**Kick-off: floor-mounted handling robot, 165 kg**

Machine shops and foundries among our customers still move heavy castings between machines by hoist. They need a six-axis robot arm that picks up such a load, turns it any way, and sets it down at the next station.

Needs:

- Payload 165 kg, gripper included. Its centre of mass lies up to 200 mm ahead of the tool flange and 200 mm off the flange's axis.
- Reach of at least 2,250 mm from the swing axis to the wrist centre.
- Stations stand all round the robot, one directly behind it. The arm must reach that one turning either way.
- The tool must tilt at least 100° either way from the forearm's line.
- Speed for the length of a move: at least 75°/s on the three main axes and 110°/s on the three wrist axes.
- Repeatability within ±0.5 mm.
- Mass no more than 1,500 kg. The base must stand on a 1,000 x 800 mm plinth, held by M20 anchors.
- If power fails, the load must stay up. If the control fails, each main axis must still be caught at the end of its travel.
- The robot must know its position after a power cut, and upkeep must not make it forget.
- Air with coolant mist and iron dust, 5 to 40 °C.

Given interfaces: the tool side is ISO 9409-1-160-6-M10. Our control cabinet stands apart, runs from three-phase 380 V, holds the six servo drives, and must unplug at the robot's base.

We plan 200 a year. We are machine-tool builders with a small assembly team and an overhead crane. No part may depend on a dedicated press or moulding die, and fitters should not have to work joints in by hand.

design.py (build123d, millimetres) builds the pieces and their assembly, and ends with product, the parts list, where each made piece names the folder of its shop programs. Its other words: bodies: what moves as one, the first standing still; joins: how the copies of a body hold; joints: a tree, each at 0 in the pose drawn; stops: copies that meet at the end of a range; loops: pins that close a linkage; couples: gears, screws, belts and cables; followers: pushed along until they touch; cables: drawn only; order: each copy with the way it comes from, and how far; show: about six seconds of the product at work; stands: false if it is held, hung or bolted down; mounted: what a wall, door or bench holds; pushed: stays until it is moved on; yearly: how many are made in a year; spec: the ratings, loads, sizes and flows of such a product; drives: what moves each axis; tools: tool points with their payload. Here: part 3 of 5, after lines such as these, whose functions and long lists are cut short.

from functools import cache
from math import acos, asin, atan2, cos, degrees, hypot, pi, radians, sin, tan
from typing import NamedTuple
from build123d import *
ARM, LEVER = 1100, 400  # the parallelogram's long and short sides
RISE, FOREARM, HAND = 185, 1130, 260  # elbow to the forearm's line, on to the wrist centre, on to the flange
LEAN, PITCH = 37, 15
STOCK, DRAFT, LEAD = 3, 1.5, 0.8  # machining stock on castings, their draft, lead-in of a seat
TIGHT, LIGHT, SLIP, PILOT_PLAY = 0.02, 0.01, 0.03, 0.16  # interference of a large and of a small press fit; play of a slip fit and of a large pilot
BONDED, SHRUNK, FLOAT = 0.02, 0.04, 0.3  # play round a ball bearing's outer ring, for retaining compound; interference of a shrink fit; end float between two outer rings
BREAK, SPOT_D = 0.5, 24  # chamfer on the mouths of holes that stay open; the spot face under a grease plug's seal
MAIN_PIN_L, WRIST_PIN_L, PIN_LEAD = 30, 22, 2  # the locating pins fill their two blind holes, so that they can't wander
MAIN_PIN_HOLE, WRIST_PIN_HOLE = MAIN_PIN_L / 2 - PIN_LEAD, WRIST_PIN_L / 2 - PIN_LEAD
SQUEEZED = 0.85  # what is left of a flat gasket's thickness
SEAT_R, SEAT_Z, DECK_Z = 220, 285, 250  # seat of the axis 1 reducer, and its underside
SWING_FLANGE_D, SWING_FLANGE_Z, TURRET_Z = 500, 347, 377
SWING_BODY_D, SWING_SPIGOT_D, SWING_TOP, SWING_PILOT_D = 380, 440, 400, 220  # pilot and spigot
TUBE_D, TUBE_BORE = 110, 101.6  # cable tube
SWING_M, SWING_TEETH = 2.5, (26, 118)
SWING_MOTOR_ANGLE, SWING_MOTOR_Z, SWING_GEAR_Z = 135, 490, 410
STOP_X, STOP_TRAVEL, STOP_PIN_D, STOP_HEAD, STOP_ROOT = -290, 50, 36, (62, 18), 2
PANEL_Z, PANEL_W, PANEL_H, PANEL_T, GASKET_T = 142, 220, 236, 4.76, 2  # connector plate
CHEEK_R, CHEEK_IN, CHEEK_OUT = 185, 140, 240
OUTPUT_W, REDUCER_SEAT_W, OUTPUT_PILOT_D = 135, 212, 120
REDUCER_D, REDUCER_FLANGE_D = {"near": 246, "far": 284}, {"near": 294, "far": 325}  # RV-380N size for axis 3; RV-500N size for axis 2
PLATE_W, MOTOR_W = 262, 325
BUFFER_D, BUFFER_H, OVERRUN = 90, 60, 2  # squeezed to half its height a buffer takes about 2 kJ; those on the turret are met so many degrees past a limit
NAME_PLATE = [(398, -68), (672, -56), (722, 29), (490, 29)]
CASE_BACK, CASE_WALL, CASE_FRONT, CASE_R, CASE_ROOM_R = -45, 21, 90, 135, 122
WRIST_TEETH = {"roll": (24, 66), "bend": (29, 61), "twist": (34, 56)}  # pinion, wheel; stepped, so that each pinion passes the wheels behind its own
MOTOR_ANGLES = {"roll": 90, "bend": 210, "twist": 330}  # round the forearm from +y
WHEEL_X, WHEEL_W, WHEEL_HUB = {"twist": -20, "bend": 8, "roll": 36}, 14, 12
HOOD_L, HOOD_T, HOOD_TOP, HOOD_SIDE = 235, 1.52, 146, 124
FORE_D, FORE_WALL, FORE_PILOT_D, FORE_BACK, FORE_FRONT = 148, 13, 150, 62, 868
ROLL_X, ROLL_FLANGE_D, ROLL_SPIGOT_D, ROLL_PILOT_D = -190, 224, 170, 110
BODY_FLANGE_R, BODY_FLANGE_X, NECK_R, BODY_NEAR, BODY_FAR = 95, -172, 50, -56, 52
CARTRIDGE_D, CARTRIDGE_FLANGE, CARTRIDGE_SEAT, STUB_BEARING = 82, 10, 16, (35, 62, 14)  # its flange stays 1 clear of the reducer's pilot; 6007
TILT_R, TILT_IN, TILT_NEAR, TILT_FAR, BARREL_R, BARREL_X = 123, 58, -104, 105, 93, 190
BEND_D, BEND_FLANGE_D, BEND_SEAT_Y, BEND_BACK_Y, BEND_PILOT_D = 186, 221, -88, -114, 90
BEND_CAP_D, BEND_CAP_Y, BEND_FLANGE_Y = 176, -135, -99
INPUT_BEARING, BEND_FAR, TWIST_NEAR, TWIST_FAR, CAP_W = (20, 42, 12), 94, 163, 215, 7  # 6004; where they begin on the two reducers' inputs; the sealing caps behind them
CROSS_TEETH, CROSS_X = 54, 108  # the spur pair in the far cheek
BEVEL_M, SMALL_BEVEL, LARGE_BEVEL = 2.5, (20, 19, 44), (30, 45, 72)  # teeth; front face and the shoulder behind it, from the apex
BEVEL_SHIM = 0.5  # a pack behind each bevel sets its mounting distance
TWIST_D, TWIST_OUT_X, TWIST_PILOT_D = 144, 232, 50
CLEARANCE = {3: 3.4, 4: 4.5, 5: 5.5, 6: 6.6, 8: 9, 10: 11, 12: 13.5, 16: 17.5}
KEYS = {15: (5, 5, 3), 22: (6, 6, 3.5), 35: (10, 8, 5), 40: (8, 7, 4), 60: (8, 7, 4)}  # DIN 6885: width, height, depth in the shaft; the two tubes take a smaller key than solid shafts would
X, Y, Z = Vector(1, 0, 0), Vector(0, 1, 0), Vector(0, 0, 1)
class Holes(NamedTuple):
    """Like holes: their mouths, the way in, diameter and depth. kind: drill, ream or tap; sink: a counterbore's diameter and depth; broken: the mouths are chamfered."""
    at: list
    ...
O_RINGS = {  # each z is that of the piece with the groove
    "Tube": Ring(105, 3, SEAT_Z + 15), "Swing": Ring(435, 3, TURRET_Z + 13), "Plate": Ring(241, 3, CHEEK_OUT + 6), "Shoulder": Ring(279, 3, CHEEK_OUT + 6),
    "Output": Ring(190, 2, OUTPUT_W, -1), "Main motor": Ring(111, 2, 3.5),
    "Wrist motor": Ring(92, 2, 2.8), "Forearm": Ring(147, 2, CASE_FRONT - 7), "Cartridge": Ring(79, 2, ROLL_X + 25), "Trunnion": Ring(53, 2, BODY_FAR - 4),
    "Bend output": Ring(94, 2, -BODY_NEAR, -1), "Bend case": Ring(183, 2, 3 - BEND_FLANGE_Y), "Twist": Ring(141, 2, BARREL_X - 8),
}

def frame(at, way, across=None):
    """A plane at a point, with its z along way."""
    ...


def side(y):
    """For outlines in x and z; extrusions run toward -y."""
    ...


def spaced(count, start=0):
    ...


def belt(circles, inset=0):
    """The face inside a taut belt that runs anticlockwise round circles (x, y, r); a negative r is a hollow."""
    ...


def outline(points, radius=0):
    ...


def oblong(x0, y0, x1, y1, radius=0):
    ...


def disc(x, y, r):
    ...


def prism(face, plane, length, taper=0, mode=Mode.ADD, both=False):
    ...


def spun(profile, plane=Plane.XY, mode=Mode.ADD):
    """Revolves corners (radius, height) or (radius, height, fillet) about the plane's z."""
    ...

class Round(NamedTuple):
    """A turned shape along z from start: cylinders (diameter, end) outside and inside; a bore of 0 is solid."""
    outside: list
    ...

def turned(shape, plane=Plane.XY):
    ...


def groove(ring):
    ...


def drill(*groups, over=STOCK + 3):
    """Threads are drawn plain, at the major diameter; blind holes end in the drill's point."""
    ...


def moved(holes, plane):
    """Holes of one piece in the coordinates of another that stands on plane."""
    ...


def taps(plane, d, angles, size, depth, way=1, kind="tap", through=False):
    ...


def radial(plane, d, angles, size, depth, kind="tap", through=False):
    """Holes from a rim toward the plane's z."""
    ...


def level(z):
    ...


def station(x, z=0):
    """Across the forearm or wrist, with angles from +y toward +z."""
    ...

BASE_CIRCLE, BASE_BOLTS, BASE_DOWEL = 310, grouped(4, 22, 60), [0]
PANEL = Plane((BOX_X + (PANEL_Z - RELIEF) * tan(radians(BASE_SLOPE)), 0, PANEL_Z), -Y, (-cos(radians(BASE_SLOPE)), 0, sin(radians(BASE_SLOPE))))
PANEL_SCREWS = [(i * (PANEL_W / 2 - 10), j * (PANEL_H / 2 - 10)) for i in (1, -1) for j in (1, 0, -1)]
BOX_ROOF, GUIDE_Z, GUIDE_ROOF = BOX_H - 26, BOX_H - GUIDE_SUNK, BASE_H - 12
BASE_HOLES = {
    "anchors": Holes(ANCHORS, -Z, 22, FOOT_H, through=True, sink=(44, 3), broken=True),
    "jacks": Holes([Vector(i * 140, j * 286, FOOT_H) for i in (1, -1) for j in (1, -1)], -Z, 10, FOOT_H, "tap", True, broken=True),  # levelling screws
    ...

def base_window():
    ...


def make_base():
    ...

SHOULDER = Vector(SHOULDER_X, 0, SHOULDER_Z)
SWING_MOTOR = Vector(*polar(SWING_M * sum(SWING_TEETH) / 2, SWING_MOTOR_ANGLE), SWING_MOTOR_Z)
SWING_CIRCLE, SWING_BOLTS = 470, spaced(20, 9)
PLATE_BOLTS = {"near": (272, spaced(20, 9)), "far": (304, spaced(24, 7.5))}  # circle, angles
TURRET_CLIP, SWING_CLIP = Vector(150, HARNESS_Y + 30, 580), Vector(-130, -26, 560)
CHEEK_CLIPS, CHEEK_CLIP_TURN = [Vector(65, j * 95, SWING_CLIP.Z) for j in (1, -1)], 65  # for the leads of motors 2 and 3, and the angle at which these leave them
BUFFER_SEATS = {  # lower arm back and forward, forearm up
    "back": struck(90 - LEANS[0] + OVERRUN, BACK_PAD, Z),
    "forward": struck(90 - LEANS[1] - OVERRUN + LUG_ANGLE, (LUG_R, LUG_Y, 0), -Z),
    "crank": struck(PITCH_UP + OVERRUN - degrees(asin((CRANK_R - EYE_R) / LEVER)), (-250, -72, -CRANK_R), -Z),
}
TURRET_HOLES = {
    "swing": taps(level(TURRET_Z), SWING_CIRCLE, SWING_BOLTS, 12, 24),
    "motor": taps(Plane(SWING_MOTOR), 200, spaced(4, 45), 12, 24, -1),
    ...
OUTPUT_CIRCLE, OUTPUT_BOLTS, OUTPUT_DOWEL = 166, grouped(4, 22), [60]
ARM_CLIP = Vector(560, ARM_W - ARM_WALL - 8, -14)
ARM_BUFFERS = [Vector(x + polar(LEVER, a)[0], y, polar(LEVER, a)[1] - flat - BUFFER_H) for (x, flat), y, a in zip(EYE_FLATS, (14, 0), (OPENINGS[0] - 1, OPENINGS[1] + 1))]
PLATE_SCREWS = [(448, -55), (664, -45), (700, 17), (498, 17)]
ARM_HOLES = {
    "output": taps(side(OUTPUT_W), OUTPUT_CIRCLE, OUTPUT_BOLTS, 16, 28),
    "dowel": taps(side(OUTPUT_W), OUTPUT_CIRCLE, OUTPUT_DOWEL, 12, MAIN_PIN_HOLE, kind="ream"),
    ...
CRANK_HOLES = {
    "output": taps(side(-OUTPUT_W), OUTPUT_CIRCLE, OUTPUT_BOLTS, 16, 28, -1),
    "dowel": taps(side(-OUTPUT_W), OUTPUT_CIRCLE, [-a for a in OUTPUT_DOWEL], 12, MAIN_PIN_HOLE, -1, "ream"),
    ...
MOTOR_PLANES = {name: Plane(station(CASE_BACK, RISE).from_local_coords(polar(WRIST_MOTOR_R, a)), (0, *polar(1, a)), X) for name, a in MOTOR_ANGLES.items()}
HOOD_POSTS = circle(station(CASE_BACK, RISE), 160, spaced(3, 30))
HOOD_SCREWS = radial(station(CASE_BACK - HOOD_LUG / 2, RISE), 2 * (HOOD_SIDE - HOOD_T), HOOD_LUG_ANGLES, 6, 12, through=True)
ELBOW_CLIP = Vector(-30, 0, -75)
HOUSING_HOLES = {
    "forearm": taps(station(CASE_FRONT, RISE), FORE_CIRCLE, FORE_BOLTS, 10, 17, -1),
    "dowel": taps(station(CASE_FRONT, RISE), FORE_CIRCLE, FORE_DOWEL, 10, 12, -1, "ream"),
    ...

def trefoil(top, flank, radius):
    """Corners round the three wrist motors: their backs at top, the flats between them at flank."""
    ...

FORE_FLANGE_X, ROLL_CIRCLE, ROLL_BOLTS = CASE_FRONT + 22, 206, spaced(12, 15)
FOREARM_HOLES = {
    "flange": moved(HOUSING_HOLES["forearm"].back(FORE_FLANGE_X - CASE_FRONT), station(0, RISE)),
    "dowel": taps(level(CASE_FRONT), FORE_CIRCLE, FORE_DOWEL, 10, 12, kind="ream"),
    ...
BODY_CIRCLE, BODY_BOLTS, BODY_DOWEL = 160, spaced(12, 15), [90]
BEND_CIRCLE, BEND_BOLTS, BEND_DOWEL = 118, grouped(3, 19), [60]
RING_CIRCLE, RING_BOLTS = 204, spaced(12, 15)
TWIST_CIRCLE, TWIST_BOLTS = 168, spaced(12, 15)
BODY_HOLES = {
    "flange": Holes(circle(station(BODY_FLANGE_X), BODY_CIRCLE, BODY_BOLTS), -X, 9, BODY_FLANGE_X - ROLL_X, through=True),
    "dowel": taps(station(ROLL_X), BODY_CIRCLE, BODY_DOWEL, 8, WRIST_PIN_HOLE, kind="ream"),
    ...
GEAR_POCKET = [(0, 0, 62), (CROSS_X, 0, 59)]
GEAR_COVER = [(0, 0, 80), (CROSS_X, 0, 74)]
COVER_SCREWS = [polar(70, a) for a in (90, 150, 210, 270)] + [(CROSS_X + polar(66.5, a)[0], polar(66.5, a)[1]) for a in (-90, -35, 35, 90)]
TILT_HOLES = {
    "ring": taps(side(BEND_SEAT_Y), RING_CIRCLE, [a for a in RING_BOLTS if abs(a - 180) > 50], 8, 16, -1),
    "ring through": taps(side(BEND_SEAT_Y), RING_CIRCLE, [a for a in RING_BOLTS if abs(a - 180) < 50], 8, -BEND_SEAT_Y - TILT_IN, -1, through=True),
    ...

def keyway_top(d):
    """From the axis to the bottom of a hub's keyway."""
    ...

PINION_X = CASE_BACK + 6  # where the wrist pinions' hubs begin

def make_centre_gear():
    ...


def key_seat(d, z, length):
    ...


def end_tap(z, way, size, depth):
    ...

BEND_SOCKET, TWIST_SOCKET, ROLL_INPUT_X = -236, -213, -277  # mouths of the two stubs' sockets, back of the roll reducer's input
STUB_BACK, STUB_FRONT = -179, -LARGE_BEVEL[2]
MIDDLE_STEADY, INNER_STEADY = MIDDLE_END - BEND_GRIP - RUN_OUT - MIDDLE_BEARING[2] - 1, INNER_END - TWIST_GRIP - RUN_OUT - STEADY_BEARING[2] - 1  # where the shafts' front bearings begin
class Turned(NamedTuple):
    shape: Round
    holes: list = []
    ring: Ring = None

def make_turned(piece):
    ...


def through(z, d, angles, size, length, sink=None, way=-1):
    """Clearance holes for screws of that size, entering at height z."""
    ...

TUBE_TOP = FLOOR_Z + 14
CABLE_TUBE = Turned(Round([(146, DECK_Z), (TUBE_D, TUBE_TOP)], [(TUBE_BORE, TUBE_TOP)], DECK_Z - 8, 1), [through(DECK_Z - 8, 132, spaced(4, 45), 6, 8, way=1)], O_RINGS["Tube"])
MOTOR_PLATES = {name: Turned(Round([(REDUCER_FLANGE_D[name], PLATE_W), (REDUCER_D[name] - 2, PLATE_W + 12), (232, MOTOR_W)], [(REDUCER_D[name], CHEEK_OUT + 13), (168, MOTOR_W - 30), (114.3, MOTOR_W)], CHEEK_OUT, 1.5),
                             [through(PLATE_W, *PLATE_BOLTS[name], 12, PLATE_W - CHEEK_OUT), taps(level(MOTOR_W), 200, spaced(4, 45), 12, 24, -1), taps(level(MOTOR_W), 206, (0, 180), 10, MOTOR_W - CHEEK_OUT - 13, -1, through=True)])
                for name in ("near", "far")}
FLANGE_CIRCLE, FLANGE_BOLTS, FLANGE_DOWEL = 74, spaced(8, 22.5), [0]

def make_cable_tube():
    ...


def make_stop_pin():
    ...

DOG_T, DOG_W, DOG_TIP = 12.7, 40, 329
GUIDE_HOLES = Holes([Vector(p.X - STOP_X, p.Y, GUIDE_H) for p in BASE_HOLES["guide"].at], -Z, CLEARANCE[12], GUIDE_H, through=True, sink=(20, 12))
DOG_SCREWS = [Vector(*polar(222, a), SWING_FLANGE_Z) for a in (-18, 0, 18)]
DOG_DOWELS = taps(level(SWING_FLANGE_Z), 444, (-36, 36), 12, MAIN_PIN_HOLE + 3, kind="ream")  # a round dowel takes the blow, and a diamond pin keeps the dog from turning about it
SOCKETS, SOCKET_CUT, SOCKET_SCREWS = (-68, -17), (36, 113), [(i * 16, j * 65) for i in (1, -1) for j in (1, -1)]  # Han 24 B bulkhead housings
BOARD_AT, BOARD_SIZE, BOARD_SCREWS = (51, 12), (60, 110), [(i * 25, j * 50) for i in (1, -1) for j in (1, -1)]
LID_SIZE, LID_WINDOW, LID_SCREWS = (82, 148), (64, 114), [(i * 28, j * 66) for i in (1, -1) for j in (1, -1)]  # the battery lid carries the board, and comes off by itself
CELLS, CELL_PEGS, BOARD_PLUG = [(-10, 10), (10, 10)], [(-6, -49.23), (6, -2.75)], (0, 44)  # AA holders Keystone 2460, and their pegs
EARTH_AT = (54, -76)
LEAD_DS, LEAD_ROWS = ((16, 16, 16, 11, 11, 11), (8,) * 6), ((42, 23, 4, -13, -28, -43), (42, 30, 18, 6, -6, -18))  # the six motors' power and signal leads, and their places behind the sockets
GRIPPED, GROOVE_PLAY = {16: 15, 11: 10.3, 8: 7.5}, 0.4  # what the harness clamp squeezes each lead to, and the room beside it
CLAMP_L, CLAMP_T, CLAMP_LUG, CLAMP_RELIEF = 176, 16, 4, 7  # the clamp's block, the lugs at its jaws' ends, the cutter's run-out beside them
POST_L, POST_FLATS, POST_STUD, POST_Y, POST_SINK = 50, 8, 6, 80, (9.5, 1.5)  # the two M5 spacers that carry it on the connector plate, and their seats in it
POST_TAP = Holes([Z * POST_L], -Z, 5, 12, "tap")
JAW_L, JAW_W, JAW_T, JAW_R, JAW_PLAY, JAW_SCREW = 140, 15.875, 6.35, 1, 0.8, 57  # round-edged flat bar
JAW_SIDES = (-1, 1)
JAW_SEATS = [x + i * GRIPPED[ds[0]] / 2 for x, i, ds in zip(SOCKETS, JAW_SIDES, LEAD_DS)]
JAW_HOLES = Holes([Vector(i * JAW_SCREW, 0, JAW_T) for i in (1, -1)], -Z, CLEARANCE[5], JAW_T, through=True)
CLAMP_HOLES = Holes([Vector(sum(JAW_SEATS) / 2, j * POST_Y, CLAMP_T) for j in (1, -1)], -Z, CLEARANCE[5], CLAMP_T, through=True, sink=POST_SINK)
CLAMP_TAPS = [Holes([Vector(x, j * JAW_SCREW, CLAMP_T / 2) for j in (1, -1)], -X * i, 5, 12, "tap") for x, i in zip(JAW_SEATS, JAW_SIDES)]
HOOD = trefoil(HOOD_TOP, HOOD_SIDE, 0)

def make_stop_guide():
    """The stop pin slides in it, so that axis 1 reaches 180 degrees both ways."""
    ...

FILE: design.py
def connector_face():
    with BuildSketch() as sketch:
        RectangleRounded(PANEL_W, PANEL_H, 8)
        with Locations(PANEL_SCREWS):
            Circle(CLEARANCE[6] / 2, mode=Mode.SUBTRACT)
        with Locations([(x, 0) for x in SOCKETS]):
            RectangleRounded(*SOCKET_CUT, 3, mode=Mode.SUBTRACT)
        with Locations(BOARD_AT):
            RectangleRounded(*LID_WINDOW, 3, mode=Mode.SUBTRACT)
    return sketch.sketch


CONNECTOR_HOLES = [Holes([Vector(x + u, v, PANEL_T) for x in SOCKETS for u, v in SOCKET_SCREWS], -Z, 4, PANEL_T, "tap", True),
                   Holes([Vector(BOARD_AT[0] + u, BOARD_AT[1] + v, PANEL_T) for u, v in LID_SCREWS], -Z, 4, PANEL_T, "tap", True),
                   Holes([Vector(*EARTH_AT, PANEL_T)], -Z, 6.6, PANEL_T, through=True),
                   Holes([Vector(p.X, p.Y, PANEL_T) for p in CLAMP_HOLES.at], -Z, 5, PANEL_T, "tap", True)]


def make_connector_plate():
    with BuildPart() as part:
        extrude(connector_face(), PANEL_T)
        drill(*CONNECTOR_HOLES, over=1)
    return part.part


def clamp_face():
    with BuildSketch() as sketch:
        add(oblong(JAW_SEATS[0] - CLAMP_LUG, -CLAMP_L / 2, JAW_SEATS[1] + CLAMP_LUG, CLAMP_L / 2, 3))
        for x, i, ds, row in zip(JAW_SEATS, JAW_SIDES, LEAD_DS, LEAD_ROWS):
            with Locations((x + i * CLAMP_LUG, 0)):
                Rectangle(2 * CLAMP_LUG, JAW_L + JAW_PLAY, mode=Mode.SUBTRACT)
            with Locations([(x, j * (JAW_L + JAW_PLAY - CLAMP_RELIEF) / 2) for j in (1, -1)]):
                Circle(CLAMP_RELIEF / 2, mode=Mode.SUBTRACT)
            for d, y in zip(ds, row):
                with Locations((x, y)):
                    SlotOverall(2 * GRIPPED[d], d + GROOVE_PLAY, mode=Mode.SUBTRACT)
    return sketch.sketch


def make_clamp_block():
    """The harness's fixed end. Each lead has a groove that is shallower than it is thick, so a jaw that is screwed down hard squeezes a whole row"""
    with BuildPart() as part:
        extrude(clamp_face(), CLAMP_T)
        chamfer([e for face in part.faces().filter_by(Plane.XY) for e in face.edges()], LEAD)
        drill(CLAMP_HOLES, *CLAMP_TAPS, over=1)
    return part.part


@cache
def make_clamp_jaw():
    with BuildPart() as part:
        with BuildSketch(Plane.YZ):
            RectangleRounded(JAW_W, JAW_T, JAW_R, align=(Align.CENTER, Align.MIN))
        extrude(amount=JAW_L / 2, both=True)
        drill(JAW_HOLES, over=1)
    return part.part


def gasket_face():
    with BuildSketch() as sketch:
        RectangleRounded(PANEL_W, PANEL_H, 8)
        add(base_window(), mode=Mode.SUBTRACT)
        with Locations(PANEL_SCREWS):
            Circle(CLEARANCE[6] / 2, mode=Mode.SUBTRACT)
    return sketch.sketch


def make_gasket():
    with BuildPart() as part:
        extrude(gasket_face(), GASKET_T)
    return part.part


def make_battery_board():
    with BuildPart() as part:
        with BuildSketch():
            Rectangle(*BOARD_SIZE)
            with Locations(BOARD_SCREWS):
                Circle(1.6, mode=Mode.SUBTRACT)
            with Locations(CELLS), Locations(CELL_PEGS):
                Circle(1.32, mode=Mode.SUBTRACT)
        extrude(amount=1.6)
    return part.part


NAME_T, RETAINER_T, COVER_T, COVER_GASKET_T = 1.9, 3.04, 4.76, 1.5


def plate_face(face, holes, size):
    with BuildSketch() as sketch:
        add(face)
        with Locations(holes):
            Circle(CLEARANCE[size] / 2, mode=Mode.SUBTRACT)
    return sketch.sketch


LID_HOLES = Holes([Vector(u, v, PANEL_T) for u, v in BOARD_SCREWS], -Z, 3, PANEL_T, "tap", True)


def centred(size, radius):
    return oblong(-size[0] / 2, -size[1] / 2, size[0] / 2, size[1] / 2, radius)


def lid_face():
    return plate_face(centred(LID_SIZE, 6), LID_SCREWS, 4)


def make_battery_lid():
    with BuildPart() as part:
        extrude(lid_face(), PANEL_T)
        drill(LID_HOLES, over=1)
    return part.part


def lid_gasket_face():
    return plate_face(centred(LID_SIZE, 6) - centred(LID_WINDOW, 3), LID_SCREWS, 4)


def make_lid_gasket():
    with BuildPart() as part:
        extrude(lid_gasket_face(), COVER_GASKET_T)
    return part.part


def name_face():
    return plate_face(outline(NAME_PLATE, 4), PLATE_SCREWS, 5)


def make_name_plate():
    """It closes the lower arm's hand hole."""
    with BuildPart() as part:
        extrude(name_face(), NAME_T)
        chamfer(part.faces().sort_by(Axis.Z)[-1].outer_wire().edges(), BREAK)
    return part.part


def retainer_face():
    return plate_face(disc(0, 0, 56) - disc(0, 0, 39.5), [(p.X, p.Y) for p in FOREARM_HOLES["retainer"].at], 5)


def make_retainer():
    with BuildPart() as part:
        extrude(retainer_face(), RETAINER_T)
    return part.part


def cover_face():
    return plate_face(belt(GEAR_COVER), COVER_SCREWS, 5)


def make_gear_cover():
    with BuildPart() as part:
        extrude(cover_face(), COVER_T)
    return part.part


def cover_gasket_face():
    return plate_face(belt(GEAR_COVER) - belt(GEAR_POCKET), COVER_SCREWS, 5)


def make_cover_gasket():
    with BuildPart() as part:
        extrude(cover_gasket_face(), COVER_GASKET_T)
    return part.part


HOOD_R, HOOD_SKIRT = 3, 78  # inside bend radius; how far the lowest flanges reach


def hood_corners():
    """The outside of the hood across the forearm, from one lower edge over the top to the other."""
    top, side_, low = (Vector(x, y) for x, y, _ in (HOOD[1], HOOD[2], HOOD[3]))
    half = [top, side_, side_ + (low - side_).normalized() * HOOD_SKIRT]
    return [Vector(-p.X, p.Y) for p in half[::-1]] + half


def hood_back():
    """The flap that closes the back; it leaves a gap to the sides. With it, half the length of its bend."""
    upper = HOOD_TOP - HOOD_T - HOOD_R
    shape = outline([(x, y, 0 if y > upper - 1 else 6) for x, y, _ in trefoil(HOOD_TOP - 3, HOOD_SIDE - 3, 0)])
    flap = (shape & oblong(-200, hood_corners()[0].Y - 2, 200, upper)).face()
    return flap, max(v.X for v in flap.vertices() if v.Y > upper - 0.01)


def make_hood():
    """z runs forward along the forearm from the hood's back."""
    line, t, r = hood_corners(), HOOD_T, HOOD_R
    inward = lambda a, b: Vector(-(b - a).Y, (b - a).X).normalized()
    normals = [inward(a, b) for a, b in zip(line, line[1:])]
    inner = [p + (u + v) * (t / (1 + u.dot(v))) for p, u, v in zip(line, normals[:1] + normals, normals + normals[-1:])]
    ends = (0, len(line) - 1)
    with BuildPart() as part:
        section = [(p.X, p.Y, 0 if k in ends else r + t) for k, p in enumerate(line)] + [(p.X, p.Y, 0 if k in ends else r) for k, p in enumerate(inner)][::-1]
        prism(outline(section), level(r + t), HOOD_L - 1 - r - t)
        flap, half = hood_back()
        prism(flap, Plane.XY, t)
        bend = (disc(0, 0, r + t) - disc(0, 0, r)) & oblong(0, -r - t, r + t, 0)
        prism(bend.faces()[0], Plane((0, HOOD_TOP - r - t, r + t), Y, X), half, both=True)
        drill(Holes([Vector(p.Y, p.Z - RISE, 0) for p in HOOD_POSTS], Z, CLEARANCE[6], t, through=True), over=1)
        drill(*(moved(h.back(t), station(CASE_BACK - HOOD_L, RISE)) for h in HOOD_SCREWS), over=1)
    return part.part


# ================================================================ standard parts
HEADS = {3: (5.5, 2.5), 4: (7, 3), 5: (8.5, 4), 6: (10, 5), 8: (13, 6), 10: (16, 8), 12: (18, 10), 16: (24, 14)}  # head, key


def socket(key, top, depth):
    with BuildSketch(level(top)) as sketch:
        RegularPolygon(key / 2, 6, major_radius=False)
    extrude(sketch.sketch, -depth, mode=Mode.SUBTRACT)


def shank(d, length):
    return [(0, -length), (d / 2 - 0.5, -length), (d / 2, 0.6 - length), (d / 2, 0)]


@cache
def make_screw(d, length):
    """ISO 4762"""
    head, key = HEADS[d]
    with BuildPart() as part:
        spun(shank(d, length) + [(head / 2, 0), (head / 2, 0.9 * d), (head / 2 - 0.07 * d, d), (0, d)])
        socket(key, d, 0.55 * d)
    return part.part


@cache
def make_button_screw(d, length):
    """ISO 7380"""
    head, high, key = {3: (5.7, 1.65, 2), 4: (7.6, 2.2, 2.5), 5: (9.5, 2.75, 3), 6: (10.5, 3.3, 4)}[d]
    with BuildPart() as part:
        spun(shank(d, length) + [(head / 2, 0), (head / 2, 0.15 * high), (0.42 * head, 0.55 * high), (0.24 * head, high), (0, high)])
        socket(key, high, 0.6 * high)
    return part.part


@cache
def make_set_screw(d, length):
    """ISO 4026"""
    with BuildPart() as part:
        spun(shank(d, length) + [(0, 0)])
        socket(d / 2, 0, 0.39 * length)
    return part.part


@cache
def make_pin(d, length, lead=1):
    with BuildPart() as part:
        turned(Round([(d, length)], lead=lead))
    return part.part

@cache
def make_diamond_pin(d, length, land=2):
    """Its round half is pressed in. The other is relieved along x, toward the pilot, and bears on two lands: it only clocks what the pilot centres"""
    r = (d - SLIP) / 2
    with BuildPart() as part:
        turned(Round([(d + TIGHT, length / 2), (2 * r, length)], lead=PIN_LEAD))
        tip = (r * r - land * land / 4) ** 0.5 + land / 2 / tan(radians(30))
        wide = tip * tan(radians(30))
        prism(disc(0, 0, 2 * d) - outline([(wide, 0), (0, tip), (-wide, 0), (0, -tip)]), level(length / 2), length / 2, mode=Mode.SUBTRACT)
    return part.part


@cache
def make_washer(bore, d, thickness):
    with BuildPart() as part:
        turned(Round([(d, thickness)], [(bore, thickness)], lead=0))
    return part.part


@cache
def make_nut(d, flats, high):
    with BuildPart() as part:
        with BuildSketch():
            RegularPolygon(flats / 2, 6, major_radius=False)
            Circle(d / 2, mode=Mode.SUBTRACT)
        extrude(amount=high)
    return part.part


@cache
def make_spacer():
    """Hexagon spacer, M3 x 10, with a stud."""
    with BuildPart() as part:
        add(make_nut(3, 5.5, 10))
        spun([(0, -4), (1.5, -4), (1.5, 0), (2, 0), (2, 2), (0, 2)])
    return part.part


@cache
def make_clamp_post():
    """Hexagon spacer with a stud."""
    with BuildPart() as part:
        with BuildSketch():
            RegularPolygon(POST_FLATS / 2, 6, major_radius=False)
        extrude(amount=POST_L)
        chamfer(part.faces().sort_by(Axis.Z)[-1].edges(), BREAK)
        spun(shank(5, POST_STUD) + [(0, 0)])
        drill(POST_TAP, over=1)
    return part.part


def key_on(d, middle, length):
    """A parallel key in a shaft along z."""
    w, h, depth = KEYS[d]
    prism(belt([(middle + k * (length - w) / 2, 0, w / 2) for k in (-1, 1)]), Plane((d / 2 - depth, 0, 0), Z, X), h)


@cache
def make_key(d, length):
    with BuildPart() as part:
        key_on(d, 0, length)
    return part.part


@cache
def make_end_key(d, length):
    """Form AB, for a seat that runs out of the shaft's end: its square end lies at z = 0."""
    with BuildPart() as part:
        key_on(d, 0, 2 * length)
        prism(disc(0, 0, d), Plane.XY, length + 1, mode=Mode.SUBTRACT)
    return part.part


def raceway(size, play=0):
    """The corners of an inner ring's outside, with its groove."""
    d, outside, width = size
    r, depth = d / 2 + 0.16 * (outside - d) + play, 0.07 * (outside - d)
    return [(r, 6 * play), (r, 0.3 * width + play), (r - depth, 0.3 * width + play), (r - depth, 0.7 * width - play), (r, 0.7 * width - play), (r, width - 6 * play)]


@cache
def make_inner_ring(size):
    """Its bore lies under the nominal size (ISO 492), so that it grips a journal of that size."""
    d, _, width = size
    r = (d - (LIGHT if d < 50 else TIGHT)) / 2
    with BuildPart() as part:
        spun([(r, 0), *raceway(size), (r, width)])
    return part.part


@cache
def make_outer_ring(size):
    """Balls or rollers, cage and seals are drawn as one with it"""
    d, outside, width = size
    b, r = (d + 0.68 * (outside - d)) / 2, outside / 2
    with BuildPart() as part:
        spun([(b, 0.3), (b, 0), (r, 0), (r, width), (b, width), (b, width - 0.3), *raceway(size, 0.05)[::-1]])
    return part.part


@cache
def make_seal(d, outside, width):
    """A radial shaft seal, its lip pressed 0.2 onto the shaft."""
    r, lip = outside / 2 + 0.04, d / 2 - 0.2
    with BuildPart() as part:
        spun([(r, 0), (r, width), (r - 2, width), (r - 2, 2), (lip + 3.5, 2), (lip + 3, width - 1), (lip + 1.2, width - 1), (lip, width - 2.5), (lip + 1.5, 0)])
    return part.part


@cache
def make_sealing_cap(d):
    """A rubber-covered steel cap that closes a bore, with a shaft seal's oversize (ISO 6194); its open side lies at z = 0."""
    with BuildPart() as part:
        turned(Round([(d + 0.25, CAP_W)], [(d - 4, CAP_W - 2), (0, CAP_W)]))
    return part.part


@cache
def make_nipple():
    """Flush grease nipple, DIN 3405 A."""
    with BuildPart() as part:
        add(make_nut(3, 7, 3))
        spun(shank(6, 5.5) + [(0, 0)])
    return part.part


@cache
def make_o_ring(bore, cord):
    with BuildPart() as part:
        Torus((bore + cord) / 2, cord / 2)
    return part.part


@cache
def make_tube_bush():
    """One at each mouth keeps the cables off the cable tube's edges."""
    r = TUBE_BORE / 2 + 0.3
    with BuildPart() as part:
        spun([(r - 3, -12), (r - 1, -12), (r, -10), (r, 0), (TUBE_D / 2, 0), (TUBE_D / 2, 4, 1), (r - 3, 4, 4)])
    return part.part


@cache
def make_grease_plug():
    with BuildPart() as part:
        spun(shank(10, 8) + [(7, 0), (7, 3), (0, 3)])
        socket(5, 3, 5)
    return part.part


@cache
def make_buffer_plate():
    with BuildPart() as part:
        spun(shank(12, 20) + [(BUFFER_D / 2, 0), (BUFFER_D / 2, 4), (0, 4)])
    return part.part


@cache
def make_buffer():
    """The pad, which is cast onto its plate."""
    with BuildPart() as part:
        spun([(0, 4), (BUFFER_D / 2, 4), (BUFFER_D / 2 - 1, BUFFER_H, 5), (0, BUFFER_H)])
    return part.part


BUNDLE_D, PAIR_D = 31, 23  # clips for the wrist's six cables and for one main motor's two: each closes 1 under what it holds


def clip_ring(d):
    """Where a P-clip's ring lies, beside and above its screw."""
    return d / 2 + 13, d / 2 + 2


@cache
def make_clip(d):
    with BuildPart() as part:
        prism(disc(*clip_ring(d), d / 2 + 2), Plane.YZ, 8, both=True)
        prism(oblong(-9, 0, clip_ring(d)[0], 3), Plane.YZ, 8, both=True)
        prism(disc(*clip_ring(d), d / 2), Plane.YZ, 9, mode=Mode.SUBTRACT, both=True)
        drill(Holes([Z * 3], -Z, 6.6, 3, through=True), over=1)
    return part.part


@cache
def make_socket():
    """Han 24 B bulkhead housing with its insert, two levers, and the frame behind that guides the cables."""
    with BuildPart() as part:
        prism(oblong(-21.5, -70, 21.5, 70, 3), Plane.XY, 4)
        prism(oblong(-21, -59, 21, 59, 4), Plane.XY, 28)
        prism(oblong(-17, -52, 17, 52, 2), Plane.XY, -20)
        prism(oblong(-11, -52, 11, 52) - oblong(-8.2, -50.5, 8.2, 50.5), level(-20), -28)
        prism(oblong(-12, -50.5, 12, 50.5), level(-20), -20, mode=Mode.SUBTRACT)
        prism(oblong(-17, -55, 17, 55, 2), level(28), -14, mode=Mode.SUBTRACT)
        for i in (1, -1):
            prism(outline([(-48, 10), (48, 10), (48, 24), (-48, 24)], 5), Plane.YZ.offset(i * 21), i * 3)
        drill(Holes([Vector(*p, 4) for p in SOCKET_SCREWS], -Z, 4.5, 4, through=True), over=1)
    return part.part


@cache
def make_plug(d):
    """A keyed circular plug whose coupling nut has a thread of d; z runs from its socket toward the cable."""
    with BuildPart() as part:
        turned(Round([(d + 5, d), (d, 2 * d)], [(d, d / 2), (0, 2 * d)], lead=0.8))
    return part.part


# ================================================================ motors: z along the shaft, from the flange's face
class Motor(NamedTuple):
    square: float
    flange: float
    spigot: tuple  # diameter, length, O-ring
    bolt_circle: float
    bolt: float
    body: float  # its length, brake included
    cap: tuple  # the encoder's cap: width, end
    shaft: tuple  # diameter, length, the key's middle and length
    box: tuple  # x0, y0, x1, y1, z0, z1
    sockets: tuple  # x, y and the coupling thread: power with brake, encoder
    out: int  # the way the plugs point


MAIN_MOTOR = Motor(180, 20, (114.3, 6, O_RINGS["Main motor"]), 200, 12, 320, (128, 408), (35, 79, 48, 50), (-46, -126, 46, -80, -315, -175), ((-20, -108, 28), (22, -108, 23)), 1)
WRIST_MOTOR = Motor(100, 10, (95, 5, O_RINGS["Wrist motor"]), 115, 8, 160, (70, 201), (22, 45, 24, 32), (-30, 45, 18, 74, -60, -25), ((-17, 62.5, 17), (7.5, 62.5, 12)), -1)


def octagon(width, cut):
    h = width / 2
    return outline([(h, cut - h), (h, h - cut), (h - cut, h), (cut - h, h), (-h, h - cut), (-h, cut - h), (cut - h, -h), (h - cut, -h)], width / 25)


def plug_planes(m):
    return [frame((x, y, m.box[5 if m.out > 0 else 4] + m.out * 2), Z * m.out) for x, y, _ in m.sockets]


@cache
def make_stator(m):
    h, d = m.square / 2, m.shaft[0]
    with BuildPart() as part:
        prism(oblong(-h, -h, h, h, m.square / 12), Plane.XY, -m.flange)
        prism(disc(0, 0, m.spigot[0] / 2 - 0.02), Plane.XY, m.spigot[1])
        groove(m.spigot[2])
        prism(octagon(m.square - 4, 0.28 * m.square), level(-m.flange), m.flange - m.body)
        for z in (0.2 * m.body, 0.72 * m.body):  # seams of the end shields
            prism(oblong(-h, -h, h, h) - octagon(m.square - 7, 0.28 * m.square), level(-z), -2, mode=Mode.SUBTRACT)
        prism(octagon(m.cap[0], 0.22 * m.cap[0]), level(-m.body), m.body - m.cap[1])
        prism(oblong(*m.box[:4], 4), level(m.box[4]), m.box[5] - m.box[4])
        for plane, (_, _, plug) in zip(plug_planes(m), m.sockets):
            prism(disc(0, 0, plug / 2), plane.offset(-2), 2 + plug / 2)
        spun([(0, 7), (d / 2 + 0.05, 7), (d / 2 + 0.05, -30), (0.3 * m.square + 0.5, -30), (0.3 * m.square + 0.5, -0.7 * m.body), (d / 2 + 0.05, -0.7 * m.body), (d / 2 + 0.05, -m.body), (0, -m.body)], mode=Mode.SUBTRACT)
        drill(through(0, m.bolt_circle, spaced(4, 45), m.bolt, m.flange), over=1)
    return part.part


@cache
def make_rotor(m):
    d, length, middle, key = m.shaft
    with BuildPart() as part:
        turned(Round([(d, -0.7 * m.body + 0.1), (0.6 * m.square, -30.1), (d, length)], None, 2 - m.body))
        key_on(d, middle, key)
    return part.part


# ================================================================ cycloidal reducers, their teeth not drawn: case, output and input
def keyed_bore(d, z0, z1):
    prism(oblong(0, -KEYS[d][0] / 2, keyway_top(d), KEYS[d][0] / 2), level(z0), z1 - z0, mode=Mode.SUBTRACT)


def main_reducer(name, cheek, ring):
    d, rotor = REDUCER_D[cheek] - 0.04, REDUCER_D[cheek] - 26
    return {
        f"{name} case": Turned(Round([(d, REDUCER_SEAT_W), (REDUCER_FLANGE_D[cheek], CHEEK_OUT), (d, CHEEK_OUT + 12)], [(rotor + 0.1, 160), (rotor + 8.1, 225), (rotor + 0.1, CHEEK_OUT + 12)], 146, 1),
                               [through(CHEEK_OUT, *PLATE_BOLTS[cheek], 12, CHEEK_OUT - REDUCER_SEAT_W)], ring),
        f"{name} output": Turned(Round([(OUTPUT_PILOT_D - SLIP, OUTPUT_W), (214, 145), (rotor, 160.05), (rotor + 8, 224.95), (rotor, 250)], [(0, 178), (36.1, 195), (44.1, 215), (36.1, 240), (60, 250)], OUTPUT_W - 8, 1),
                                 [through(250, OUTPUT_CIRCLE, OUTPUT_BOLTS, 16, 250 - OUTPUT_W, (26, 18)), taps(level(OUTPUT_W), OUTPUT_CIRCLE, [-a for a in OUTPUT_DOWEL], 12, MAIN_PIN_HOLE, kind="ream")], O_RINGS["Output"]),
        f"{name} input": Turned(Round([(36, 195.05), (44, 214.95), (36, 241), (56, MOTOR_W - 8)], [(0, MOTOR_W - 80), (35 + SLIP, MOTOR_W - 8)], 180)),
    }


SWING_IN = SWING_GEAR_Z
SWING_OUTLET = radial(level(SEAT_Z + 36), SWING_BODY_D, [270], 10, 12)[0]  # old grease leaves axis 1 here, at the bottom
SWING_BORE, SWING_SUMP_Z = TUBE_D + 6, SWING_OUTLET.at[0].Z - 6  # it comes down round the cable tube, to a step above the tube's O-ring
BEND_NEAR = LARGE_BEVEL[2] + STUB_BEARING[2]  # the shoulder behind the bend input's larger bearing
INPUT_KEYS = {"Bend input": (35, LARGE_BEVEL[2] - 13, 16), "Twist input": (15, CROSS_X + SMALL_BEVEL[2] - 12, 18)}
REDUCERS = {
    "Swing case": Turned(Round([(SWING_FLANGE_D, TURRET_Z), (SWING_SPIGOT_D - PILOT_PLAY, SWING_TOP)], [(SWING_BODY_D + 0.1, SWING_FLANGE_Z + 8), (SWING_BODY_D + 20.1, SWING_TOP - 8), (SWING_BODY_D + 0.1, SWING_TOP)], SWING_FLANGE_Z, 1),
                         [TURRET_HOLES["swing"].back(TURRET_Z - SWING_FLANGE_Z, (22, 18)), Holes(DOG_SCREWS, Z, 12, 20, "tap"), DOG_DOWELS], O_RINGS["Swing"]),
    "Swing output": Turned(Round([(SWING_PILOT_D - PILOT_PLAY, SEAT_Z), (SWING_BODY_D, SWING_FLANGE_Z + 8.05), (SWING_BODY_D + 20, SWING_TOP - 8.05), (SWING_BODY_D, SWING_TOP)], [(TUBE_D + 0.1, SWING_SUMP_Z), (SWING_BORE, 340), (150.1, 355), (160.1, 385), (150.1, SWING_TOP)], SEAT_Z - 7, 1),
                           [taps(level(SEAT_Z), BASE_CIRCLE, BASE_BOLTS, 16, 30), taps(level(SEAT_Z), BASE_CIRCLE, BASE_DOWEL, 12, MAIN_PIN_HOLE, kind="ream"), SWING_OUTLET]),
    "Swing input": Turned(Round([(150, 355.05), (160, 384.95), (150, SWING_TOP + 0.5), (164, SWING_IN), (129.96, SWING_IN + 8)], [(SWING_BORE, SWING_IN + 8)], 342), [taps(level(SWING_IN), 148, spaced(6), 8, 8.5, -1, through=True)]),
    **main_reducer("Shoulder", "far", O_RINGS["Shoulder"]),
    **main_reducer("Elbow", "near", O_RINGS["Plate"]),
    "Roll case": Turned(Round([(ROLL_SPIGOT_D - 0.04, FORE_FRONT), (ROLL_FLANGE_D, FORE_FRONT + 42), (190, FOREARM + ROLL_X - 5)], [(84.1, FORE_FRONT + 5), (150.1, FORE_FRONT + 12), (180.1, FORE_FRONT + 45), (176.1, FOREARM + ROLL_X - 5)], FORE_FRONT - 14, 1),
                        [through(FORE_FRONT + 42, ROLL_CIRCLE, ROLL_BOLTS, 8, 42, (14, 9)), *radial(level(FORE_FRONT + 9), ROLL_FLANGE_D, (60, 300), 10, 38, through=True)]),
    "Roll output": Turned(Round([(180, FORE_FRONT + 44.95), (176, FOREARM + ROLL_X), (ROLL_PILOT_D - 0.04, FOREARM + ROLL_X + 5)], [(92.1, FORE_FRONT + 28), (58, FOREARM + ROLL_X + 5)], FORE_FRONT + 12.05, 1),
                          [taps(level(FOREARM + ROLL_X), BODY_CIRCLE, BODY_BOLTS, 8, 17, -1), taps(level(FOREARM + ROLL_X), BODY_CIRCLE, BODY_DOWEL, 8, WRIST_PIN_HOLE, -1, "ream")]),
    "Roll input": Turned(Round([(84, FORE_FRONT + 5.05), (92, FORE_FRONT + 27.95)], [(60 + SLIP, FORE_FRONT + 27.95)], FOREARM + ROLL_INPUT_X)),
    "Bend case": Turned(Round([(BEND_D - PILOT_PLAY, -BEND_SEAT_Y), (BEND_FLANGE_D, -BEND_FLANGE_Y), (BEND_D - 0.04, 1 - TILT_NEAR)], [(150.1, 70), (160.1, 96), (150.1, 1 - TILT_NEAR)], 62, 1),
                        [through(-BEND_FLANGE_Y, RING_CIRCLE, RING_BOLTS, 8, BEND_SEAT_Y - BEND_FLANGE_Y)], O_RINGS["Bend case"]),
    "Bend output": Turned(Round([(BEND_PILOT_D - 0.04, -BODY_NEAR), (150, 70.05), (160, 95.95), (150, -BEND_BACK_Y)],
                                [(66, LARGE_BEVEL[2]), (STUB_BEARING[1] + BONDED, BEND_NEAR), (54, BEND_NEAR + 3), (INPUT_BEARING[1] + BONDED, -BEND_BACK_Y)], -BODY_NEAR - 5, 1),
                          [through(-BEND_BACK_Y, BEND_CIRCLE, BEND_BOLTS, 10, BODY_NEAR - BEND_BACK_Y), taps(level(-BODY_NEAR), BEND_CIRCLE, BEND_DOWEL, 8, WRIST_PIN_HOLE, kind="ream")], O_RINGS["Bend output"]),
    "Bend input": Turned(Round([(STUB_BEARING[0], BEND_NEAR), (40, BEND_FAR - 1.5), (26, BEND_FAR), (INPUT_BEARING[0], BEND_FAR + INPUT_BEARING[2])], None, LARGE_BEVEL[1] + 0.5), [end_tap(LARGE_BEVEL[1] + 0.5, 1, 12, 25)]),
    "Twist case": Turned(Round([(TWIST_D - 0.04, BARREL_X), (2 * BARREL_R - 2, BARREL_X + 18), (148, TWIST_OUT_X - 4)], [(124.1, 175), (132.1, 215), (124.1, TWIST_OUT_X - 4)], 162, 1), [through(BARREL_X + 18, TWIST_CIRCLE, TWIST_BOLTS, 8, 18)],
                         O_RINGS["Twist"]),
    "Twist output": Turned(Round([(124, 175.05), (132, 214.95), (124, TWIST_OUT_X), (TWIST_PILOT_D - 0.04, TWIST_OUT_X + 6)],
                                 [(INPUT_BEARING[1] + BONDED, TWIST_NEAR + INPUT_BEARING[2]), (37, TWIST_NEAR + 16), (28, TWIST_FAR - 4), (37, TWIST_FAR - FLOAT), (INPUT_BEARING[1] + BONDED, TWIST_OUT_X + 6)], TWIST_NEAR, 1),
                           [taps(level(TWIST_OUT_X), FLANGE_CIRCLE, FLANGE_BOLTS, 10, 18, -1), taps(level(TWIST_OUT_X), 106, FLANGE_DOWEL, 8, WRIST_PIN_HOLE, -1, "ream")]),
    "Twist input": Turned(Round([(15, CROSS_X + SMALL_BEVEL[2]), (INPUT_BEARING[0], TWIST_NEAR + INPUT_BEARING[2]), (26, TWIST_FAR), (INPUT_BEARING[0], TWIST_FAR + INPUT_BEARING[2])], None, CROSS_X + SMALL_BEVEL[1] + 0.5),
                          [end_tap(CROSS_X + SMALL_BEVEL[1] + 0.5, 1, 6, 13)]),
}


@cache
def make_reducer(name):
    with BuildPart() as part:
        add(make_turned(REDUCERS[name]))
        if name == "Swing case":
            for a in SWING_BOLTS:  # the counterbores run out to the rim
                prism(oblong(SWING_CIRCLE / 2, -11, SWING_FLANGE_D / 2 + 1, 11), level(SWING_FLANGE_Z).rotated((0, 0, a)), 18, mode=Mode.SUBTRACT)
        if name == "Swing output":
            drill(SWING_OUTLET._replace(d=6, depth=(SWING_BODY_D - TUBE_D) / 2, kind="drill", through=True), over=1)
        if name in ("Shoulder input", "Elbow input"):
            keyed_bore(35, MOTOR_W - 78, MOTOR_W)
        if name == "Roll input":
            keyed_bore(60, FOREARM + ROLL_INPUT_X, FOREARM + ROLL_X)
        if name in INPUT_KEYS:
            key_seat(*INPUT_KEYS[name])
    return part.part


@cache
def make_bevel(size, set_screw=False):
    """A stock mitre gear; z runs back from its apex, and its first tooth and keyway lie on +x. Spiral teeth are drawn straight"""
    teeth, front, back = size[0], size[1], size[2] - BEVEL_SHIM
    m, pitch = BEVEL_M, BEVEL_M * teeth / 2
    cone, s = pitch * 2 ** 0.5, m / 2 ** 0.5
    small, (bore, hub, nose) = 1 - 11 / cone, (15, 34, 20) if teeth < 25 else (35, 58, 42)
    top, root = (pitch + s, pitch - s), (pitch - 1.6 * s, pitch + 1.6 * s)
    recess = [(root[0] * small - 1, front)] if teeth < 25 else [(25, root[1] * small), (25, front)]
    base, angle = cone * cos(radians(20)), radians(20)
    gap = lambda r: (pi * m / 2 + 0.25) / (2 * cone) - tan(angle) + angle + tan(acos(min(base / r, 1))) - acos(min(base / r, 1))
    flank = [(r * cos(gap(r)) - cone, r * sin(gap(r))) for r in (cone - 1.25 * m, cone - 0.6 * m, cone, cone + 0.6 * m, cone + 1.3 * m)]
    points = [Vector(pitch + v / 2 ** 0.5, u, pitch - v / 2 ** 0.5) for v, u in flank + [(v, -u) for v, u in flank[::-1]]]
    cutter = Solid.make_loft([Wire.make_polygon([p * f for p in points]) for f in (small - 0.06, 1.08)], ruled=True)
    with BuildPart() as part:
        spun([(bore / 2, front), *recess[::-1], (root[0] * small, root[1] * small), (top[0] * small, top[1] * small), top, root, (hub / 2, root[1] + 2), (hub / 2, back - 2), (nose / 2, back - 2), (nose / 2, back), (bore / 2, back)])
        add([cutter.rotate(Axis.Z, a) for a in spaced(teeth, 180 / teeth)], mode=Mode.SUBTRACT)
        keyed_bore(bore, front - 1, back + 1)
        if set_screw:
            drill(BEVEL_SCREW, over=1)
    return part.part


BEVEL_SCREW = Holes([Vector(-29, 0, LARGE_BEVEL[2] - 12)], X, 6, 12, "tap", True)


# ================================================================ where everything stands
def at(plane, base=Location()):
    return base * plane.location


def on(holes, base=Location(), grip=0):
    """Places of the screws for these holes, their heads grip before the mouths."""
    return [at(frame(p - holes.way * grip, -holes.way), base) for p in holes.at]


def sunk(holes, base=Location()):
    """Places of the screws that pass through these holes."""
    return on(holes, base, -holes.sink[1] if holes.sink else 0)


def dowelled(holes, base, length):
    return [at(frame(p + holes.way * (length / 2), -holes.way), base) for p in holes.at]


def home(holes):
    """The place of a dowel that is pressed into the first of these holes, as deep as it is reamed."""
    return at(frame(holes.at[0] + holes.way * (holes.depth + PIN_LEAD), -holes.way))


def clocking(holes, base=Location(), seat=1, pilot=Vector()):
    """The place of a diamond pin at the last of these holes, with its x on the line from the pilot. seat: 1 if it is pressed in there, -1 if into the hole opposite."""
    p, way = holes.at[-1], holes.way * seat
    return at(frame(p + way * (holes.depth + PIN_LEAD), -way, p - pilot - way * (p - pilot).dot(way)), base)


def meshing(first, toward, teeth, other, back=None):
    """The turn of a gear that meshes with one turned by first; toward and back are the ways from each to the other."""
    return (toward + 180 if back is None else back) + (180 + (toward - first) * teeth) / other


def up(z, turn=0):
    return Location((0, 0, z), (0, 0, turn))


FLIP = Rot(180, 0, 0)
AT_SHOULDER = Location(SHOULDER)
AT_ARM = AT_SHOULDER * Rot(0, -90 - LEAN, 0)
AT_CRANK = AT_SHOULDER * Rot(0, -PITCH, 0)
AT_LINK = Location((AT_CRANK * Pos(-LEVER, 0, 0)).position) * Rot(0, -90 - LEAN, 0)
AT_ELBOW = Location((AT_ARM * Pos(ARM, 0, 0)).position) * Rot(0, -PITCH, 0)
AT_FORE = at(station(0, RISE), AT_ELBOW)
AT_WRIST = AT_ELBOW * Pos(FOREARM, 0, RISE)
AT_HAND = at(station(0), AT_WRIST)
NEAR, FAR = side(0).location, frame((0, 0, 0), Y).location
AT_PANEL = at(PANEL.offset(GASKET_T * SQUEEZED))
AT_LID = AT_PANEL * Pos(*BOARD_AT, PANEL_T + COVER_GASKET_T * SQUEEZED)
AT_BOARD = AT_LID * up(-10) * FLIP
AT_CLAMP = AT_PANEL * up(POST_SINK[1] - POST_L - CLAMP_T)
AT_JAWS = [at(Plane((x, 0, CLAMP_T / 2), Y, X * i), AT_CLAMP) for x, i in zip(JAW_SEATS, JAW_SIDES)]
AT_LEVER = AT_ELBOW * Pos(-LEVER, 0, 0)
AT_PIN = AT_CRANK * Pos(-LEVER, 0, 0)
AT_EARS = [AT_ARM * Pos(ARM, 0, 0) * way for way in (NEAR, FAR)]
AT_EYES = [AT_LINK * Pos(x, 0, 0) * way for x in (0, ARM) for way in (NEAR, FAR)]
AT_CHEEKS = [AT_SHOULDER * NEAR, AT_SHOULDER * FAR]  # axis 3, axis 2
AT_OUTPUTS = [AT_CRANK * NEAR, AT_ARM * FAR]
AT_MAIN = [at(Plane(SWING_MOTOR, Y, -Z)), at(Plane(SHOULDER + Y * MOTOR_W, X, -Y)), at(Plane(SHOULDER - Y * MOTOR_W, -X, Y))]  # axes 1, 2, 3
AT_SMALL = {name: at(plane, AT_ELBOW) for name, plane in MOTOR_PLANES.items()}
SWING_TURN = meshing(0, SWING_MOTOR_ANGLE, SWING_TEETH[1], SWING_TEETH[0])
AT_SWING_PINION = Location((SWING_MOTOR.X, SWING_MOTOR.Y, SWING_GEAR_Z - 2), (0, 0, SWING_TURN))
AT_MAIN_ROTORS = [AT_MAIN[0] * up(0, 90 - SWING_TURN), *AT_MAIN[1:]]
AT_SMALL_ROTORS = {name: AT_SMALL[name] * up(0, meshing(0, a, *WRIST_TEETH[name][::-1]) - a) for name, a in MOTOR_ANGLES.items()}
AT_PINIONS = {name: place * up(PINION_X - CASE_BACK) for name, place in AT_SMALL_ROTORS.items()}
AT_WHEELS = {name: AT_FORE * up(x) for name, x in WHEEL_X.items()}
AT_STUBS = AT_HAND * FLIP  # the two bevel pinions
AT_BEND_INPUT = AT_WRIST * NEAR * up(0, meshing(0, 180, LARGE_BEVEL[0], LARGE_BEVEL[0], 180))
CROSS_TURNS = [meshing(0, 0, SMALL_BEVEL[0], SMALL_BEVEL[0], 180)]
CROSS_TURNS.append(meshing(CROSS_TURNS[0], 0, CROSS_TEETH, CROSS_TEETH))
AT_SLEEVES = [AT_WRIST * Pos(x, 0, 0) * FAR for x in (0, CROSS_X)]
AT_CROSS = [place * up(0, turn) for place, turn in zip(AT_SLEEVES, CROSS_TURNS)]
AT_TWIST_INPUT = AT_HAND * up(0, meshing(CROSS_TURNS[1], 0, SMALL_BEVEL[0], SMALL_BEVEL[0], 0))
AT_SMALL_BEVELS = [AT_STUBS, *AT_CROSS, AT_TWIST_INPUT * up(CROSS_X)]
AT_MIDDLE_BEARINGS = [AT_WHEELS["roll"], AT_FORE * up(MIDDLE_STEADY)]
AT_STUB_BEARINGS = [AT_HAND * up(STUB_BACK), AT_HAND * up(STUB_FRONT - STUB_BEARING[2]), AT_BEND_INPUT * up(LARGE_BEVEL[2])]
AT_INPUT_BEARINGS = [AT_BEND_INPUT * up(BEND_FAR), AT_HAND * up(TWIST_NEAR), AT_HAND * up(TWIST_FAR)]
AT_PINION_PINS = [place * up(-CASE_BACK) for place in AT_SMALL.values()]
AT_CLIPS = [Location(TURRET_CLIP, (0, 0, 180)), at(Plane(ARM_CLIP, -X, -Y), AT_ARM), at(Plane(HOUSING_HOLES["clip"].at[0], Z, X), AT_ELBOW), at(Plane(ELBOW_CLIP, Y, -Z), AT_ELBOW)]
AT_LEAD_CLIPS = [Location(p, (0, 0, turn)) for p, turn in zip(TURRET_HOLES["lead clips"].at, (0, CHEEK_CLIP_TURN, 180 - CHEEK_CLIP_TURN))]
AT_BUFFERS = [on(TURRET_HOLES[f"{name} buffer"])[0] for name in BUFFER_SEATS] + [AT_ARM * Pos(p) for p in ARM_BUFFERS]
COVER_Y = TILT_FAR + COVER_GASKET_T * SQUEEZED + COVER_T
AT_PLUGS = (on(TURRET_HOLES["grease"]) + [p for plate, place in zip(MOTOR_PLATES.values(), AT_CHEEKS) for p in on(plate.holes[2], place)] + on(HOUSING_HOLES["grease"], AT_ELBOW) + on(HOUSING_HOLES["outlets"], AT_ELBOW)
            + [on(holes[name], AT_WRIST)[0] for holes in (BODY_HOLES, TILT_HOLES) for name in ("inlet", "outlet")] + [on(TILT_HOLES[name], AT_WRIST)[0] for name in ("gear inlet", "gear outlet")]
            + [on(port, AT_FORE)[0] for port in REDUCERS["Roll case"].holes[1:]] + on(SWING_OUTLET))
AT_HOOD = AT_FORE * up(CASE_BACK - HOOD_L)
AT_DOG = Pos(0, 0, SWING_FLANGE_Z - DOG_T)
AT_GUIDE = Pos(STOP_X, 0, GUIDE_Z)
SET_SCREW = Location(Plane((0, 0, 0), Y, -X))  # enters from -x


def set_screw_at(place, gear, length):
    return place * Pos(-gear.keyed / 2 - length, 0, gear.screw[1]) * SET_SCREW


def ring_of(name, place=Location()):
    ring = O_RINGS[name]
    return place * up(ring.z - ring.face * 0.3 * ring.cord) * make_o_ring(ring.bore, ring.cord)


def keyed(place, d, middle, length):
    return place * up(middle) * make_key(d, length)


if __name__ == "__main__":
    assembly = Compound(children=[
        make_base(),  # Base-1
        make_cable_tube(),  # Cable tube-1
        ring_of("Tube"),  # Tube O-ring-1
        *[p * make_tube_bush() for p in (up(TUBE_TOP), up(CABLE_TUBE.shape.start) * FLIP)],  # Tube bush
        *[p * make_screw(6, 16) for p in sunk(CABLE_TUBE.holes[0])],  # Tube screw
        AT_GUIDE * make_stop_guide(),  # Stop guide-1
        Pos(STOP_X, 0, 0) * make_stop_pin(),  # Stop pin-1
        *[p * make_screw(12, 40) for p in sunk(GUIDE_HOLES, AT_GUIDE)],  # Guide screw
        at(PANEL) * make_gasket(),  # Gasket-1

        AT_PANEL * make_connector_plate(),  # Connector plate-1
        *[p * make_button_screw(6, 16) for p in on(BASE_HOLES["panel"], grip=GASKET_T * SQUEEZED + PANEL_T)],  # Panel screw
        AT_PANEL * Pos(SOCKETS[0], 0, PANEL_T) * make_socket(),  # Power socket-1
        AT_PANEL * Pos(SOCKETS[1], 0, PANEL_T) * make_socket(),  # Signal socket-1
        *[p * make_screw(4, 8) for p in on(CONNECTOR_HOLES[0], AT_PANEL, 4)],  # Socket screw
        *[AT_PANEL * Pos(p.X, p.Y, 0) * FLIP * make_clamp_post() for p in CLAMP_HOLES.at],  # Clamp post
        AT_CLAMP * make_clamp_block(),  # Clamp block-1
        *[AT_CLAMP * Pos(p.X, p.Y, 0) * FLIP * make_screw(5, 25) for p in CLAMP_HOLES.at],  # Clamp screw
        *[p * make_clamp_jaw() for p in AT_JAWS],  # Clamp jaw
        *[p * make_button_screw(5, 16) for jaw in AT_JAWS for p in on(JAW_HOLES, jaw)],  # Jaw screw
        AT_PANEL * Pos(*EARTH_AT, 0) * FLIP * make_screw(6, 16),  # Earth screw-1
        AT_PANEL * Pos(*EARTH_AT, PANEL_T) * make_nut(6, 10, 5.2),  # Earth nut-1
        on(BASE_HOLES["earth"])[0] * make_screw(6, 10),  # Base earth screw-1
        AT_PANEL * Pos(*BOARD_AT, PANEL_T) * make_lid_gasket(),  # Lid gasket-1
        AT_LID * make_battery_lid(),  # Battery lid-1
        *[AT_LID * Pos(*p, PANEL_T) * make_screw(4, 10) for p in LID_SCREWS],  # Lid screw
        *[AT_BOARD * Pos(*p, -10) * make_spacer() for p in BOARD_SCREWS],  # Board spacer
        AT_BOARD * make_battery_board(),  # Battery board-1
        *[AT_BOARD * Pos(*p, 1.6) * make_button_screw(3, 6) for p in BOARD_SCREWS],  # Board screw
        make_reducer("Swing output"),  # Swing output-1
        make_reducer("Swing case"),  # Swing case-1
        make_reducer("Swing input"),  # Swing input-1
        ring_of("Swing"),  # Swing O-ring-1
        *[p * make_screw(16, 60) for p in on(REDUCERS["Swing output"].holes[0], grip=SEAT_Z - DECK_Z)],  # Base screw
        *[p * make_screw(12, 30) for p in sunk(REDUCERS["Swing case"].holes[0])],  # Turret screw
        *[p * make_diamond_pin(12, MAIN_PIN_L) for p in (clocking(BASE_HOLES["dowel"]), clocking(CRANK_HOLES["dowel"], AT_CRANK), clocking(ARM_HOLES["dowel"], AT_ARM),
                                                         *(clocking(pair, pilot=pair.at[0]) for pair in (DOG_DOWELS, BASE_HOLES["guide dowels"])))],  # Main dowel
        up(SWING_GEAR_Z) * make_centre_gear(),  # Centre gear-1
